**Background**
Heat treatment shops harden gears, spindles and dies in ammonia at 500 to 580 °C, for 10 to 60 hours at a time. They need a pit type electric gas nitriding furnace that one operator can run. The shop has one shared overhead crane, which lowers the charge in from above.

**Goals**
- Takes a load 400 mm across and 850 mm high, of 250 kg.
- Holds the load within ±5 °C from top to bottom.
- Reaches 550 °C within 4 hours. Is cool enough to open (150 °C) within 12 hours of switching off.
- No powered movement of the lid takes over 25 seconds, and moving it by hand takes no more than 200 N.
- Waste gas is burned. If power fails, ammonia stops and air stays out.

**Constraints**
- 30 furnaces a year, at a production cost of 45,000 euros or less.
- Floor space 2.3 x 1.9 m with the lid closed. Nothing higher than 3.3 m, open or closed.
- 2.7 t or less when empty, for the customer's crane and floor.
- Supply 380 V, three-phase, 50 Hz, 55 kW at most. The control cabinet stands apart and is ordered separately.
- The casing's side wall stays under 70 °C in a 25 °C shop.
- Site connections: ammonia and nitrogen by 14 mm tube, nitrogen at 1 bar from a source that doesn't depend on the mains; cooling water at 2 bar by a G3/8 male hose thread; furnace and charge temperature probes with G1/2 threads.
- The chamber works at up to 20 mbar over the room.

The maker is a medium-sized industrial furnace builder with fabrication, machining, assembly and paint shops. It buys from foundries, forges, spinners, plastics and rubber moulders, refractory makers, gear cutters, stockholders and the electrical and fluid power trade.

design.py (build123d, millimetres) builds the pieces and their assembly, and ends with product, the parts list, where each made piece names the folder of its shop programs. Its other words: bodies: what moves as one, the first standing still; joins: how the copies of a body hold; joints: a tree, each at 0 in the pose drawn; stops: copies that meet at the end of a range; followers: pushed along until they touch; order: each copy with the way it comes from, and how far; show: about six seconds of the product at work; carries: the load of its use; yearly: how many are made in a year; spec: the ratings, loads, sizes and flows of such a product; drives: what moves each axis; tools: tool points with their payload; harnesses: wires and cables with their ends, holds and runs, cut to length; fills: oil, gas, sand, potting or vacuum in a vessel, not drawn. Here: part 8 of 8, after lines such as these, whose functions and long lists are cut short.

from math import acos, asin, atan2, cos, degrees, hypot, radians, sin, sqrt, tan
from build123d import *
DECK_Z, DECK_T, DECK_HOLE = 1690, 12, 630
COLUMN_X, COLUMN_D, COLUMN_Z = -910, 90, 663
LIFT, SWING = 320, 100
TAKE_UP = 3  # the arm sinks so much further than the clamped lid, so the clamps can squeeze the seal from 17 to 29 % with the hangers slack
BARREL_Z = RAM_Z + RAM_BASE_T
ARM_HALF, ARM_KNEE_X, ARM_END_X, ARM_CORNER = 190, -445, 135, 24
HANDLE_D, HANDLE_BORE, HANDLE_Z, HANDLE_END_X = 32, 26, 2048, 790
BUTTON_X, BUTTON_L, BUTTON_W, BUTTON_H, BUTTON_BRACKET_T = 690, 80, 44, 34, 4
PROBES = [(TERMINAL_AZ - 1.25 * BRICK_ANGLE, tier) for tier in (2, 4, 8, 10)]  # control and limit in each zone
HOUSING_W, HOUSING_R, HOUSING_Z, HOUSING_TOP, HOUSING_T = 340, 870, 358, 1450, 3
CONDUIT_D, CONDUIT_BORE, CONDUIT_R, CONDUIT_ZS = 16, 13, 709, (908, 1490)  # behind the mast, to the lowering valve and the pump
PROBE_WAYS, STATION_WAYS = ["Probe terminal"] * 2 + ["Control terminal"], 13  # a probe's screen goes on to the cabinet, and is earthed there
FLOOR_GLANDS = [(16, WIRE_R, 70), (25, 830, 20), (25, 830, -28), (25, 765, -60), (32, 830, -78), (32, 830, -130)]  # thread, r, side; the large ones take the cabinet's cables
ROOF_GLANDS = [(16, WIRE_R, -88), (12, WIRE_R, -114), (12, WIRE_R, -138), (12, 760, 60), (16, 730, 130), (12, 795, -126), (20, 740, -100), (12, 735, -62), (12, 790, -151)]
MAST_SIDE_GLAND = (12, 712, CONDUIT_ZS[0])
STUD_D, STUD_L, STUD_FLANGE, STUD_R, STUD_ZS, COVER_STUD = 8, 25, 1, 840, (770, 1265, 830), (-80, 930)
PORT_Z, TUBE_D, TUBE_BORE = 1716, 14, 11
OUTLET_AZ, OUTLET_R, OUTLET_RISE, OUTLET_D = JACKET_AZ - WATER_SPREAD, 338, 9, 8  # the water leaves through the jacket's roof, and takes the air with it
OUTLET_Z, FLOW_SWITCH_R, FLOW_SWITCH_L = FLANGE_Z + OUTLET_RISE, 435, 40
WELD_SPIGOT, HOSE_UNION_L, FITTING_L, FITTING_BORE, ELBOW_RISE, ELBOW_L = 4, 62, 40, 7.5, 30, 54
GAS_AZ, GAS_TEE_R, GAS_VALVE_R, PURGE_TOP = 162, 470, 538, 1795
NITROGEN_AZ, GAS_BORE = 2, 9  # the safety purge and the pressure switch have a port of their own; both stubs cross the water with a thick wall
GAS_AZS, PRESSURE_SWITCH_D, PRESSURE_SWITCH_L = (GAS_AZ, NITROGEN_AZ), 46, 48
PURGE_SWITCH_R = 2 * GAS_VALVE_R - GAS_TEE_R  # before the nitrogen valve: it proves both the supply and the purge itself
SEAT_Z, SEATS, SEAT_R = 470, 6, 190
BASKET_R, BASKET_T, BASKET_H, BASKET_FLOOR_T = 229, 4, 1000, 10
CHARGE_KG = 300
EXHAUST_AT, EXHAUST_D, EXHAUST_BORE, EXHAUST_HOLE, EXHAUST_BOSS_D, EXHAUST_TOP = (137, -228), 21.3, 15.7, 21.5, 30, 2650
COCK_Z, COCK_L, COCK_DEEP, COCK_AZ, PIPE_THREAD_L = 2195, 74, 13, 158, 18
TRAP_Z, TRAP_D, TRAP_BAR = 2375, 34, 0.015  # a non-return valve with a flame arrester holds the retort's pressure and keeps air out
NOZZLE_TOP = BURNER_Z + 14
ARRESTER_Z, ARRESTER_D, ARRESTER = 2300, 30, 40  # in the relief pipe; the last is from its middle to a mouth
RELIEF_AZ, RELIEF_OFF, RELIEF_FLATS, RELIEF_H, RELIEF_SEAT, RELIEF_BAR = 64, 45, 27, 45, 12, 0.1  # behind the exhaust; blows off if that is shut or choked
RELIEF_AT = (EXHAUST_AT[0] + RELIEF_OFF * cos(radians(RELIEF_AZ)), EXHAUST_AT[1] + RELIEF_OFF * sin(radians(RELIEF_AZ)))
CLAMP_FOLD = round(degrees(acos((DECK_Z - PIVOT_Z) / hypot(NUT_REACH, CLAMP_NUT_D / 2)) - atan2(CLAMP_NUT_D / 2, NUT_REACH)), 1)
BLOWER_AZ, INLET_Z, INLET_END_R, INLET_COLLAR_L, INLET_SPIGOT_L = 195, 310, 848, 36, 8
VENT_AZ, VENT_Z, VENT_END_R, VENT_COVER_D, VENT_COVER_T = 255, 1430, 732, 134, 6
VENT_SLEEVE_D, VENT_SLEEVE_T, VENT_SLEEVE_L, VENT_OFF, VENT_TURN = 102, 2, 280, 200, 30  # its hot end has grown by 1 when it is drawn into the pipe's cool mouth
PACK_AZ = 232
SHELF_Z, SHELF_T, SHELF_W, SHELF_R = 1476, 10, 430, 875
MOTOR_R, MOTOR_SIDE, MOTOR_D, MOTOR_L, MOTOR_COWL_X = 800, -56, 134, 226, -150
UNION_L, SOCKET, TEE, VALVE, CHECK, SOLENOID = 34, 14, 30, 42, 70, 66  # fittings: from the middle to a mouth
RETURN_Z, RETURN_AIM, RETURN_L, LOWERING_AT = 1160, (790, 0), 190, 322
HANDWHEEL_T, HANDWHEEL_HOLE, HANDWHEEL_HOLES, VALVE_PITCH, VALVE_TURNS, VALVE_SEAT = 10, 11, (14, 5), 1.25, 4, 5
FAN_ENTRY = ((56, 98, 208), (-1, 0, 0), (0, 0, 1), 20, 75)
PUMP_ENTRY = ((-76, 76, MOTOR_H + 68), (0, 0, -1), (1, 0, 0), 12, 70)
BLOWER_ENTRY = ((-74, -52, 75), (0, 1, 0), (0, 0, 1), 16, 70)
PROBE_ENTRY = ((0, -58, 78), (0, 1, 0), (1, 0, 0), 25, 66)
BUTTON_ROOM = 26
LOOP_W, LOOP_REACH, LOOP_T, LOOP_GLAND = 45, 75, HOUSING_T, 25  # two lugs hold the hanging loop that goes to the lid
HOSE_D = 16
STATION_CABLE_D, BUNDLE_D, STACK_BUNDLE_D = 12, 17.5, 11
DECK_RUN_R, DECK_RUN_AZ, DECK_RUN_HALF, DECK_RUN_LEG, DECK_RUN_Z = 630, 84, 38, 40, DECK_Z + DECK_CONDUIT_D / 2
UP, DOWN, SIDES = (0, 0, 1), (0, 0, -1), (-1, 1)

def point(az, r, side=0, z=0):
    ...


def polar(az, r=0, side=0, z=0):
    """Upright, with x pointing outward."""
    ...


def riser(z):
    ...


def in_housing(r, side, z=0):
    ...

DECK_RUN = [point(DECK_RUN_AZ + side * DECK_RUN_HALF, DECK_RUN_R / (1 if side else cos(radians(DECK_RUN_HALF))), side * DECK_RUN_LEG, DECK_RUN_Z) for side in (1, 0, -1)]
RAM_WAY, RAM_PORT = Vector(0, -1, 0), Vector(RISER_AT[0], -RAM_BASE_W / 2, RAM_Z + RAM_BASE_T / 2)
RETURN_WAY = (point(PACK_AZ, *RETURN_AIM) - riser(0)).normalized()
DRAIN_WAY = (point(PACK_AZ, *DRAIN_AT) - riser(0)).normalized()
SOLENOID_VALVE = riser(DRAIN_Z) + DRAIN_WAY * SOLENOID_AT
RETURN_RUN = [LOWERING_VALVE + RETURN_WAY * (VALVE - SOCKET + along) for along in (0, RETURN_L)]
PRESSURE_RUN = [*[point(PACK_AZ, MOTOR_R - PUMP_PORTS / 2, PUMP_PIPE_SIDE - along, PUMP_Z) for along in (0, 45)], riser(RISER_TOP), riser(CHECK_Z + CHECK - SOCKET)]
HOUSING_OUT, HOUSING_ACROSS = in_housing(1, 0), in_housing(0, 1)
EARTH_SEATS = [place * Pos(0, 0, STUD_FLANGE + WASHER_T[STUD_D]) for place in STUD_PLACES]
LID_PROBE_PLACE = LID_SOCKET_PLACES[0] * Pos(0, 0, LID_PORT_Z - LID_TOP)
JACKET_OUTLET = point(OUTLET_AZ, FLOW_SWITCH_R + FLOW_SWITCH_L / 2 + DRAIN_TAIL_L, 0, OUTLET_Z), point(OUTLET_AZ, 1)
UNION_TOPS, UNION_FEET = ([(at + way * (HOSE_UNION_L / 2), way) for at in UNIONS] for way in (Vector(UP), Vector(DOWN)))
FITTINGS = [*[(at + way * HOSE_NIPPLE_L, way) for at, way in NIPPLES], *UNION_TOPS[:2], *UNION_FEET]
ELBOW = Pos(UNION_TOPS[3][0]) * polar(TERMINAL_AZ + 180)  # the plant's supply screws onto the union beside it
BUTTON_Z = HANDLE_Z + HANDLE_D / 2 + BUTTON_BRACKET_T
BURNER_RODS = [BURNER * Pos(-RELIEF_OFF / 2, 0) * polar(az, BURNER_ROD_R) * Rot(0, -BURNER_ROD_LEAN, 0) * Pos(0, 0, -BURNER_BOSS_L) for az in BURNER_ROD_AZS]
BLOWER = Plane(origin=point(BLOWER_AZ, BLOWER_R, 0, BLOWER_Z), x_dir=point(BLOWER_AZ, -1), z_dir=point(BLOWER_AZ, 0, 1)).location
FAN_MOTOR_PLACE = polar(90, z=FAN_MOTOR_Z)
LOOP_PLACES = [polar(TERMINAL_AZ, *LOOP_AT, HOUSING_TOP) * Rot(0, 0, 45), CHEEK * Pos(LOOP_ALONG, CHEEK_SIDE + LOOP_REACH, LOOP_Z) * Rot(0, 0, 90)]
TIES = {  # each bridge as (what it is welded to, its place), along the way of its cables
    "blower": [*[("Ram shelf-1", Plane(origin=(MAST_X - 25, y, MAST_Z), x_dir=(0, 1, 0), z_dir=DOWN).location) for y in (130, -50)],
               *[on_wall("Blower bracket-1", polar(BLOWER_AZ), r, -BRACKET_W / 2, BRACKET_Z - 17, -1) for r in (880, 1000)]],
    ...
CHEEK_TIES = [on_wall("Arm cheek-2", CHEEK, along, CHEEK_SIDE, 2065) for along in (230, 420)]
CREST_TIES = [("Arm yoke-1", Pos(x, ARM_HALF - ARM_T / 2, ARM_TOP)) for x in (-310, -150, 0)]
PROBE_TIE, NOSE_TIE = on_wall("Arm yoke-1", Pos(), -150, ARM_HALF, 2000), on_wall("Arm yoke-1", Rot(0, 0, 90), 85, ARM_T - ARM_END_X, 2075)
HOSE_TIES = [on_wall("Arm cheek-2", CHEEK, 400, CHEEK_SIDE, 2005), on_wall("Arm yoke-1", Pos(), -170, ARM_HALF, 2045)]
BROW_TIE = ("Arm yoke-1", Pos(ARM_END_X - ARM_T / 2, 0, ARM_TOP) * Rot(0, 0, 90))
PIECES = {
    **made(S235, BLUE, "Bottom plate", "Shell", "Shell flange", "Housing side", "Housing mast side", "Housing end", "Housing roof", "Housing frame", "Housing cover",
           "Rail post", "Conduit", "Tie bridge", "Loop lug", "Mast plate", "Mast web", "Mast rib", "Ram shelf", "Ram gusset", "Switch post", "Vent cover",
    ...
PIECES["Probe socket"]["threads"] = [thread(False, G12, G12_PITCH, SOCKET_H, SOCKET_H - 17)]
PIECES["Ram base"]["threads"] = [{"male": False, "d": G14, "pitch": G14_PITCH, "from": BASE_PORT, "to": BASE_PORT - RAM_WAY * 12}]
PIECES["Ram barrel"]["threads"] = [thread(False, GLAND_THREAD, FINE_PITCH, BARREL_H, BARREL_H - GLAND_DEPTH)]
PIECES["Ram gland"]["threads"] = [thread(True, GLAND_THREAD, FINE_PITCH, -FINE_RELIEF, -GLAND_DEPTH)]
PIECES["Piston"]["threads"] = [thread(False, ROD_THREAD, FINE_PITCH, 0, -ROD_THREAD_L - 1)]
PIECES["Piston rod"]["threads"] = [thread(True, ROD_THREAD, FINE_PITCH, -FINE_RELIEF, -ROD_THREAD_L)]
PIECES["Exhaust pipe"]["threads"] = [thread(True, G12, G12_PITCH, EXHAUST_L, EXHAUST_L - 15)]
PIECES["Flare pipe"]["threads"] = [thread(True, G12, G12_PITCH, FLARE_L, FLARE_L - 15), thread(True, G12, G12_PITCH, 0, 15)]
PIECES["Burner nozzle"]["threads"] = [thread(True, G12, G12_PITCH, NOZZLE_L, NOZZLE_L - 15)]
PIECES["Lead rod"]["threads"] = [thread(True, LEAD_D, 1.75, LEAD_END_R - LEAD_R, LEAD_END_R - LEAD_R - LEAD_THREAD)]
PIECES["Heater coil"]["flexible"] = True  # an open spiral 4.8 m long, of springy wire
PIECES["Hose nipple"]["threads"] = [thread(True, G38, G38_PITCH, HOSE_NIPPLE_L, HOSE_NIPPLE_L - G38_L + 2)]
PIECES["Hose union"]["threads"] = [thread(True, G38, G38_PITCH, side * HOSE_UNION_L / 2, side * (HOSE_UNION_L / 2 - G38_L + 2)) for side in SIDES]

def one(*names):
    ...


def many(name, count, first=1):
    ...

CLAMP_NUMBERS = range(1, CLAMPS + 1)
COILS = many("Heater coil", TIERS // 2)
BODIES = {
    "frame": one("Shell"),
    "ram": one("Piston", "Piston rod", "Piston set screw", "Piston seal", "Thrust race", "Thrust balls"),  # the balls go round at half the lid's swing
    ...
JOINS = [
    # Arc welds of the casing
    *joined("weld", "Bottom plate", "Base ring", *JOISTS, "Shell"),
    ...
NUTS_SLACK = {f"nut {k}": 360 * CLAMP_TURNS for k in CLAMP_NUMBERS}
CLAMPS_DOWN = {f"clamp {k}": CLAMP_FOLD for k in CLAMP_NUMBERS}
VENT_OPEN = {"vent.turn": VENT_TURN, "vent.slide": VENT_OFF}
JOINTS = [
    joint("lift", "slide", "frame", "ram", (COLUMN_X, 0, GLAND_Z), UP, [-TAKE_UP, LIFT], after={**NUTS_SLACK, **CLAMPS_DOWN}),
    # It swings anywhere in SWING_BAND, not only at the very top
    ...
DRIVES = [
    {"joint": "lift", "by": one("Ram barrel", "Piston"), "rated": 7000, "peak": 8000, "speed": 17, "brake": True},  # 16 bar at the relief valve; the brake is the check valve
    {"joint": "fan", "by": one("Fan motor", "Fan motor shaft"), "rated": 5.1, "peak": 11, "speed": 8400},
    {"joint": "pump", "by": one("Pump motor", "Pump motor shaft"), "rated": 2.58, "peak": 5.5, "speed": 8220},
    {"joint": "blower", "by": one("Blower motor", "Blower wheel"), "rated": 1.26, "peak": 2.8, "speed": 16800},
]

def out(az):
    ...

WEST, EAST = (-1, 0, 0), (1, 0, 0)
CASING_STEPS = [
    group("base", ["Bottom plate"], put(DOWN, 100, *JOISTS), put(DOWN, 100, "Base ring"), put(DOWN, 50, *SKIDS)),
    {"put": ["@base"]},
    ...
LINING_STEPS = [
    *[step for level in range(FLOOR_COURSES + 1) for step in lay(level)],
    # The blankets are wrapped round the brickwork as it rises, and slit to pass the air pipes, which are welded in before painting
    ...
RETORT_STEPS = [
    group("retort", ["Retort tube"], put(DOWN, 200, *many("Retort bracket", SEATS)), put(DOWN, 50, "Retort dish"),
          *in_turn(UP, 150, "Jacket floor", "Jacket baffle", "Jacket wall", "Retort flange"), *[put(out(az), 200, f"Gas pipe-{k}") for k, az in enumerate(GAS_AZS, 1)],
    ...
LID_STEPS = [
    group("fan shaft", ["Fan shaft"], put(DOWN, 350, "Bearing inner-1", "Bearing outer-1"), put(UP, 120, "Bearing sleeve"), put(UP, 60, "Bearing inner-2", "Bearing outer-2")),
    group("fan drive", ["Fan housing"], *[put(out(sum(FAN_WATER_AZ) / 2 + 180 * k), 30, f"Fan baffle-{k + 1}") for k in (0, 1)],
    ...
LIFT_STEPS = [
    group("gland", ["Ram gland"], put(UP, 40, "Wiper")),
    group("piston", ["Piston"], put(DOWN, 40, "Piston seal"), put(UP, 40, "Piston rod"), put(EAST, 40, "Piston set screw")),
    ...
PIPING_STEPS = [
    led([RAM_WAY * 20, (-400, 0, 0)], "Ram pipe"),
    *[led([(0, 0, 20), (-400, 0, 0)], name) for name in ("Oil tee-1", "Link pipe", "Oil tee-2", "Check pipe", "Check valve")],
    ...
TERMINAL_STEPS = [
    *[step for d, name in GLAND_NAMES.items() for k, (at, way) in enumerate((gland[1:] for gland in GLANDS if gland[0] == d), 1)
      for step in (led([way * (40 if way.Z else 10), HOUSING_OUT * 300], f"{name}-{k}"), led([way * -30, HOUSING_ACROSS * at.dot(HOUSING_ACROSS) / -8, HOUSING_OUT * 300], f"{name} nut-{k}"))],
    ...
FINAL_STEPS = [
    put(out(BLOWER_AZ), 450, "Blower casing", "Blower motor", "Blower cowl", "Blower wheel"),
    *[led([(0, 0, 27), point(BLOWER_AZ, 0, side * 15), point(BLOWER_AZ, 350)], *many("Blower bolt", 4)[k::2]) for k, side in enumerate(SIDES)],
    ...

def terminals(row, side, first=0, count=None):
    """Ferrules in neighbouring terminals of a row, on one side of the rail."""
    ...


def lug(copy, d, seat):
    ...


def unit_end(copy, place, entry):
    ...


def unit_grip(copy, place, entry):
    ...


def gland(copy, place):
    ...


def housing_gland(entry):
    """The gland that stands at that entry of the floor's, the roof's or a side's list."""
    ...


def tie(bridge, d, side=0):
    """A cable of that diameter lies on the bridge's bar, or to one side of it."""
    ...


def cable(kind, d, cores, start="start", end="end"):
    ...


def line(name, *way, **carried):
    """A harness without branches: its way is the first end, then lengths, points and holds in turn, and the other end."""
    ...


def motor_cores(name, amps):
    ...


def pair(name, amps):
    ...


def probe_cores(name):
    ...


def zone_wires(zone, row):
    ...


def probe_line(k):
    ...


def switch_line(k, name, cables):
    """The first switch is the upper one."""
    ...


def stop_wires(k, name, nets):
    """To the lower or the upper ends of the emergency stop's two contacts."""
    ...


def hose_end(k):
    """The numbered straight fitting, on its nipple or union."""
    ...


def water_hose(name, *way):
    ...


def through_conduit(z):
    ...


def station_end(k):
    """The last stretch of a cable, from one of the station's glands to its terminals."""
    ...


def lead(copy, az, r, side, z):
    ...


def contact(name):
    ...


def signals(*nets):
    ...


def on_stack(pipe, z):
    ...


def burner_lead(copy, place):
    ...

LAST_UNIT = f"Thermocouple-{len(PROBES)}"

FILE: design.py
MOTOR_CABLE, PAIR_CABLE, PROBE_CABLE = ("4x1.0 cable 600 V", 7), ("2x0.75 cable", 6), ("2x0.5 screened type K compensating cable", 5.5)
EARTH_WIRE = ["PE", "start.1", "end.1", "10 mm2 green-yellow silicone"]
STATION_CORES = [("+24V", "black", 0.7), ("0V", "black", 0.45), ("nitrogen valve", "black", 0.35),
                 *[(net, "black", 0.1) for net in ("raise", "lower", "pressure", "proof", "purge", "nitrogen", "stop 1", "stop 2", "safe 1", "safe 2")]]
BLOWER_MOTOR = ("Blower motor-1", BLOWER, BLOWER_ENTRY)
PUMP_DRIVE = ("Pump motor-1", polar(PACK_AZ, MOTOR_R, MOTOR_SIDE, SHELF_Z) * Rot(0, 0, -90), PUMP_ENTRY)
FAN_DRIVE = ("Fan motor-1", FAN_MOTOR_PLACE, FAN_ENTRY)
LID_PROBE = ("Lid thermocouple-1", LID_PROBE_PLACE, PROBE_ENTRY)
COIL_SIDE = DRAIN_WAY.rotate(Axis.Z, 90)

# Supplies come from a control cabinet that stands apart: 380 V three-phase, 50 Hz, and 24 V for the controls.
# Its five cables (two zones, motors, 24 V, type K pairs) are laid on site, through the large glands in the housing's floor to the free side of the terminals.
#   Lower and upper zone: 22.5 kW, 34 A each, from 40 A fuses, the limiter's contactor and thyristor switches; 10 mm2 silicone wires to three lead rods, and a star bar joins the other three.
#   Fan motor 1.9 A (harness Lid), pump motor 1.1 A (Pump), blower motor 1.0 A (Blower): each from its own motor circuit breaker and contactor, by 4 x 1.0.
#   24 V outputs, by 2 x 0.75: lowering solenoid 0.75 A (Lowering valve), ammonia valve 0.35 A (Gas valve), nitrogen valve 0.35 A (Station, Nitrogen valve), igniter 2.1 A (Lid), which a 24 V 7 Ah battery feeds in a power cut.
#   24 V inputs: raise and lower, on the handle (Lid, 3 x 0.5) and at the station (Station, 14 x 0.75); lid up switch; water flow switch (Flow switch);
#   both stages of the pressure switch, and the flow and the supply pressure of the nitrogen (Pressure switch, Nitrogen flow switch, through Station).
#   The lid down switch has two channels to a second safety relay: its NC contact, which the rising column forces open, and its NO contact, which must change with it.
#   Heaters and fan need the lid down and water flowing; the heaters are off while the blower runs. Ammonia needs these too, and in this order after each closing:
#     the nitrogen supply over 0.8 bar, then and all through the run;
#     a hold test: with the exhaust cock shut and the heaters off, nitrogen raises the retort to 80 mbar, which only a clamped lid holds, and it keeps over 5 for ten minutes;
#     a purge of 1.75 m3, five volumes: 42 minutes, counted only while more than 2.5 m3/h flow and the retort is between 5 and 80 mbar;
#     current in the igniter, and the retort over 450 C. Within 20 minutes the flame probe must read over 500 C, which the igniter alone doesn't give it.
#   Ammonia is dropped if the flame goes out for 10 s, or the retort falls under 5 mbar or rises to 80.
#   The nitrogen valve is open at rest: when ammonia is dropped by an interlock, a stop or a power cut, 3 m3/h keep the cooling retort over the room's pressure.
#   Raise needs the ammonia shut, the same proved purge, the retort under 150 C and the fan off for a minute; the lid up switch stops the pump.
#   Lower stays on 3 s past the lid down switch, so the ram bottoms.
#   Emergency stops on the housing (Stop feed, Stop return) and at the station: two channels in series to the cabinet's safety relay, which drops the heaters,
#   the three motors and the three valves; the igniter stays on, and the check valve holds the lid.
#   Earth: casing, housing cover and retort by studs and 10 mm2 wires; the motors, and with the fan motor the lid and arm, by their cables.
#   Six type K thermocouples, by compensating cable: control and limit in each zone, one in the retort and one in the flame (Lid).
HARNESSES = [
    *zone_wires(0, "lower zone"),
    *zone_wires(1, "upper zone"),
    line("Cover earth", lug("Earth stud-3", STUD_D, EARTH_SEATS[2]), 300, in_housing(820, -140, 890), in_housing(830, -70, 850), lug("Earth stud-4", STUD_D, EARTH_SEATS[3]), wires=[EARTH_WIRE]),
    line("Retort earth", lug("Earth stud-5", STUD_D, EARTH_SEATS[4]), 305, lug("Earth stud-6", STUD_D, EARTH_SEATS[5]), wires=[EARTH_WIRE], after="Earth washer-6"),
    *[probe_line(k) for k in range(len(PROBES))],
    switch_line(0, "Lid down switch", signals("lid test 1", "lid down", "lid test 2", "lid open")),
    switch_line(1, "Lid up switch", contact("lid up switch")),
    stop_wires(0, "Stop feed", ["+24V", "+24V"]),
    stop_wires(1, "Stop return", ["stop 1", "stop 2"]),
    line("Blower", terminals("blower", 1), 115, housing_gland(FLOOR_GLANDS[0]), 348, tie(TIES["blower"][0], 7), 182, tie(TIES["blower"][1], 7), 160, tie(TIES["blower"][2], 7), 124, tie(TIES["blower"][3], 7),
         355, point(BLOWER_AZ, 1065, -70, 248), point(BLOWER_AZ, 1080, 30, 250), point(BLOWER_AZ, 1105, 70, 310), unit_grip(*BLOWER_MOTOR), 62, unit_end(*BLOWER_MOTOR), cables=[cable(*MOTOR_CABLE, motor_cores("blower", 1))]),
    line("Pump", terminals("pump", 1), 505, housing_gland(ROOF_GLANDS[4]), 840, (-697, 240, 1525), *through_conduit(CONDUIT_ZS[1]), tie(TIES["pump"][0], 7),
         450, point(PACK_AZ, 718, -50, 1500), point(PACK_AZ, 722, 5, 1570), point(PACK_AZ, 835, 20, 1652), unit_grip(*PUMP_DRIVE), 62, unit_end(*PUMP_DRIVE),
         cables=[cable(*MOTOR_CABLE, motor_cores("pump", 1.1))]),
    line("Lowering valve", terminals("lowering valve", 1), 205, housing_gland(MAST_SIDE_GLAND), 610, *through_conduit(CONDUIT_ZS[0]),
         {"tie": "Solenoid pipe-1", "at": SOLENOID_VALVE - DRAIN_WAY * 110 + COIL_SIDE * (TUBE_D / 2 + 3.2), "along": DRAIN_WAY},
         66, {"on": "Solenoid valve-1", "by": "lead", "at": SOLENOID_VALVE - DRAIN_WAY * 46 + COIL_SIDE * 18, "out": -DRAIN_WAY}, cables=[cable(*PAIR_CABLE, pair("lowering valve", 0.75))]),
    line("Gas valve", terminals("deck", 1, STATION_WAYS, 2), 240, housing_gland(ROOF_GLANDS[3]), 260, tie(TIES["gas valve"][0], PAIR_CABLE[1]), 275,
         lead("Gas valve-1", GAS_AZ, GAS_VALVE_R + 42, 0, PORT_Z + 61), cables=[cable(*PAIR_CABLE, pair("gas valve", 0.35))]),
    line("Station", terminals("deck", -1, 0, STATION_WAYS), 295, housing_gland(ROOF_GLANDS[6]), 1590, in_housing(738, -102, 1690), point(135, 680, 0, 1735), DECK_RUN[0],
         *[point(DECK_RUN_AZ + DECK_RUN_HALF * k / 4, DECK_RUN_R, 0, DECK_RUN_Z) for k in range(4, -5, -1)], DECK_RUN[2], *station_end(0),
         cables=[cable("14x0.75 silicone cable", STATION_CABLE_D, STATION_CORES)]),
    line("Flow switch", terminals("deck", -1, STATION_WAYS + 2), 240, housing_gland(ROOF_GLANDS[7]), 450, in_housing(730, -65, DECK_Z + 10), tie(TIES["water"][0], PAIR_CABLE[1], 1), 235,
         lead("Flow switch-1", OUTLET_AZ, FLOW_SWITCH_R + FLOW_SWITCH_L / 2, 0, OUTLET_Z + 28), cables=contact("water")),
    line("Nitrogen flow switch", lead("Nitrogen flow switch-1", NITROGEN_AZ, PURGE_SWITCH_R, 17, PORT_Z + 25) | {"out": out(NITROGEN_AZ + 90)}, 150, tie(TIES["deck"][0], PAIR_CABLE[1]),
         185, *station_end(1), cables=signals("+24V", "purge", "nitrogen", "0V")),
    line("Pressure switch", lead("Pressure switch-1", NITROGEN_AZ, GAS_TEE_R + PRESSURE_SWITCH_D / 2, 85, PORT_Z), 160, tie(TIES["deck"][0], PAIR_CABLE[1], 1), 165, *station_end(2),
         cables=signals("+24V", "pressure", "proof")),
    line("Nitrogen valve", lead("Nitrogen valve-1", NITROGEN_AZ, GAS_VALVE_R + 42, 0, PORT_Z + 61), 210, tie(TIES["deck"][0], PAIR_CABLE[1], -1), 140, *station_end(3),
         cables=[cable(*PAIR_CABLE, pair("nitrogen valve", 0.35))]),
    # One water circuit: supply, feed loop, lid channel, fan housing, return loop, retort jacket, flow switch
    water_hose("Water feed loop", hose_end(10), 1400, (-887, 380, 1100), hose_end(8)),
    water_hose("Water to the lid", hose_end(6), 425, tie(HOSE_TIES[0], HOSE_D, -1), 395, tie(HOSE_TIES[1], HOSE_D, -1), 365, hose_end(2)),
    water_hose("Water to the fan", hose_end(1), 425, (195, 245, 1985), (255, 165, 1900), hose_end(3)),
    water_hose("Water from the fan", hose_end(7), 435, tie(HOSE_TIES[0], HOSE_D, 1), 395, tie(HOSE_TIES[1], HOSE_D, 1), 345, (-45, 255, 1975), (-22, 240, 1890), hose_end(4)),
    water_hose("Water return loop", hose_end(9), 1280, (-893, 380, 1150), hose_end(11)),
    water_hose("Water to the jacket", {"on": "Hose union-4", "drawn": "Hose elbow-1", "by": "fitting", "at": (ELBOW * Pos(ELBOW_L, 0, ELBOW_RISE)).position, "out": -HOUSING_OUT},
               150, tie(TIES["water"][1], HOSE_D), 320, tie(TIES["water"][0], HOSE_D, -1), 163, hose_end(5)),
    {"name": "Lid", "after": LAST_UNIT,
     "ends": {"fan rail": terminals("fan", -1), "button rail": terminals("igniter and buttons", -1, 2), "probe rail": terminals("lid probes", -1, 3), "fan": unit_end(*FAN_DRIVE), "probe": unit_end(*LID_PROBE),
              "igniter rail": terminals("igniter and buttons", -1, 0, 2), "igniter": burner_lead("Igniter-1", BURNER_RODS[0]),
              "flame rail": terminals("lid probes", -1, 0, 3), "flame": burner_lead("Flame probe-1", BURNER_RODS[1]),
              "buttons": {"on": "Button box-1", "by": "screw", "at": (BUTTON_X, 0, BUTTON_Z + BUTTON_ROOM), "out": DOWN, "row": EAST, "pitch": 7}},
     "holds": {**{f"roof {k + 1}": housing_gland(ROOF_GLANDS[k]) for k in (0, 1, 2, 5, 8)},
               **{name: gland(f"Loop gland-{k + 1}", LOOP_PLACES[k] * Pos(0, 0, LOOP_T)) for k, name in enumerate(("casing", "arm"))},
               "gather": {"at": in_housing(850, 50, HOUSING_TOP + 110), "along": in_housing(0.3, 1)}, "root": tie(CHEEK_TIES[0], BUNDLE_D), "knee": tie(CHEEK_TIES[1], BUNDLE_D),
               "crest": tie(CREST_TIES[0], 14.5), "middle": tie(CREST_TIES[1], 12), "corner": tie(CREST_TIES[2], 12), "nose": tie(NOSE_TIE, 5.1),
               "brow": tie(BROW_TIE, STACK_BUNDLE_D), "stack": on_stack("Relief pipe", COCK_Z), "stack top": on_stack("Relief nozzle", TRAP_Z),
               "outside": tie(PROBE_TIE, PROBE_CABLE[1]), "motor": unit_grip(*FAN_DRIVE), "head": unit_grip(*LID_PROBE)},
     "runs": [["fan rail", 107, "roof 1", 200, "gather"], ["button rail", 160, "roof 2", 225, "gather"], ["probe rail", 205, "roof 3", 245, "gather"], ["igniter rail", 175, "roof 6", 240, "gather"],
              ["flame rail", 230, "roof 9", 270, "gather"], ["stack top", 140, "flame"],
              ["corner", 300, (110, 165, 2120), "brow", 225, "stack", 190, Vector(*RELIEF_AT, ARRESTER_Z) + point(RELIEF_AZ, 22), "stack top", 140, "igniter"],
              {"via": ["gather", 210, "casing", 1250, (-893, 220, 1080), "arm", 370, "root", 192, "knee"], "cover": "sleeve"},
              ["knee", 242, (-425, 218, 2085), "crest", 290, "motor", 65, "fan"], ["knee", 405, (-400, 212, 2065), "outside", 220, "head", 56, "probe"],
              ["crest", 162, "middle", 152, "corner", 190, (90, 160, 2112), "nose",
               730, (96, 25, 2054), (ARM_END_X, 0, HANDLE_Z), (BUTTON_X - 30, 0, HANDLE_Z - 8), (BUTTON_X, 0, BUTTON_Z), "buttons"]],
     "cables": [cable("4x1.0 screened robot cable 600 V", 7.5, motor_cores("fan", 1.9), "fan rail", "fan"),
                cable("3x0.5 robot cable", 5.1, [("+24V", "brown", 0.1), ("raise", "black", 0.1), ("lower", "grey", 0.1)], "button rail", "buttons"),
                cable("2x0.75 silicone robot cable", 5.5, pair("igniter", 2.1), "igniter rail", "igniter"),
                cable("2x0.5 screened silicone type K compensating robot cable", PROBE_CABLE[1], probe_cores("flame"), "flame rail", "flame"),
                cable("2x0.5 screened type K compensating robot cable", PROBE_CABLE[1], probe_cores("lid probe"), "probe rail", "probe")]},
]


def water(*mouths):
    return {"of": "water", "bar": 2, "bore": 5, **{name: at - way * 6 for name, (at, way) in zip(("in", "out"), mouths)}}


# The solenoid and non-return valves, the dripper and the sample cock shut as sold, but are drawn with their passages open, and the ram union without its orifice
FLOWS = [
    {"of": "ammonia gas", "bar": 0.02, "in": point(GAS_AZ, GAS_VALVE_R + TEE - 3, 0, PORT_Z), "out": (*EXHAUST_AT, NOZZLE_TOP - 3), "open": {"exhaust cock": 0}, "shut": {"exhaust cock": 90}, "bore": 8},
    {"of": "nitrogen gas", "bar": 0.02, "in": point(NITROGEN_AZ, PURGE_SWITCH_R + TEE - 3, 0, PORT_Z), "out": (*EXHAUST_AT, NOZZLE_TOP - 3), "open": {"exhaust cock": 0}, "bore": 8},
    water(*FITTINGS[:2]), water(*FITTINGS[2:4]), water(FITTINGS[4], JACKET_OUTLET),  # lid channel, fan housing and retort jacket, which the hoses put in series
    {"of": "mineral oil", "bar": 16, "in": PRESSURE_RUN[0], "out": (COLUMN_X, 0, BARREL_Z + 1.5), "bore": 6},
    {"of": "mineral oil", "bar": 16, "in": riser(RETURN_Z), "out": RETURN_RUN[1] - RETURN_WAY * 3, "open": {"lowering valve": 360 * VALVE_TURNS}, "shut": {"lowering valve": 0}},
    {"of": "air", "bar": 0.012, "in": point(BLOWER_AZ, INLET_END_R, 0, INLET_Z), "out": point(VENT_AZ, VENT_END_R - 25, 30, VENT_Z), "open": VENT_OPEN},
]

product = {
    "name": "Pit type gas nitriding furnace",
    "yearly": 30,
    "pieces": PIECES,
    "bodies": BODIES,
    "joins": JOINS,
    "joints": JOINTS,
    "stops": [
        {"joint": "lift", "at": -TAKE_UP, "between": one("Piston", "Ram base")},
        {"joint": "lift", "at": LIFT, "between": one("Piston", "Ram gland")},
        {"joint": "vent.slide", "at": 0, "between": one("Vent cover", "Vent pipe")},
        *[{"joint": name, "at": at, "between": one("Vent sleeve", "Vent pin")} for name, at in VENT_OPEN.items()],
        *[{"joint": "swing", "at": at, "between": one("Column", "Stop ring")} for at in (0, SWING)],
        *[{"joint": f"clamp {k}", "at": CLAMP_FOLD, "between": one(f"Clamp nut-{k}", "Top plate")} for k in CLAMP_NUMBERS],
    ],
    "followers": [{"joint": name, "between": one(f"Switch plunger-{k + 1}", "Column"), "toward": -1} for k, name in enumerate(("lid down switch", "lid up switch"))],
    "drives": DRIVES,
    "harnesses": HARNESSES,
    "tools": [{"on": "Basket floor-1", "at": (0, 0, SEAT_Z + BASKET_H / 2), "payload_kg": CHARGE_KG}],
    "carries": [{"on": one("Basket floor"), "newtons": 10 * CHARGE_KG}],
    "fills": [{"in": "Tank floor-1", "of": "mineral oil", "litres": 7}],
    "order": [*CASING_STEPS, *LINING_STEPS, *RETORT_STEPS, *LID_STEPS, *LIFT_STEPS, *PIPING_STEPS, *TERMINAL_STEPS, *FINAL_STEPS],
    "show": [
        {"move": {"fan": -720, "vent.turn": VENT_TURN}, "seconds": 0.5, "steady": True},
        {"move": {"fan": -1440, "blower": 1440, "vent.slide": VENT_OFF}, "seconds": 0.8, "steady": True},
        {"move": {**NUTS_SLACK, "vent.slide": 0}, "seconds": 0.6},
        {"move": {**CLAMPS_DOWN, "vent.turn": 0}, "seconds": 0.8},
        {"move": {"lift": LIFT, "pump": 1440}, "seconds": 1.6},
        {"move": {"swing": SWING}, "seconds": 2},
    ],
    "spec": {
        "size": [2010, 1650, EXHAUST_TOP],
        "grams": 2130000,
        "volts": 380,
        "watts": 46500,
        "hot": {name: 800 for name in COILS} | {"Burner shroud-1": 400, "Burner nozzle-1": 200} | {name: 150 for name in one("Burner floor", *many("Burner boss", 2))},
        "work": [{"drive": "lift", "by": "fluid", "out": "lift", "travel": LIFT, "newtons": 5000, "rated": 8000}],
        "loads": [{"in": "Ram barrel-1", "bar": 16}, {"in": "Retort tube-1", "bar": RELIEF_BAR}, {"joint": "swing", "newtons": 200}],
        "flows": FLOWS,
        "mates": [["Pump shelf-1", "IEC 71 base"], ["Ram base-1", "G1/4 port", RAM_PORT, RAM_WAY], ["Probe socket-5", "G1/2 port"], ["Hose union-3", "G3/8 male", *UNION_TOPS[2]]],
    },
}
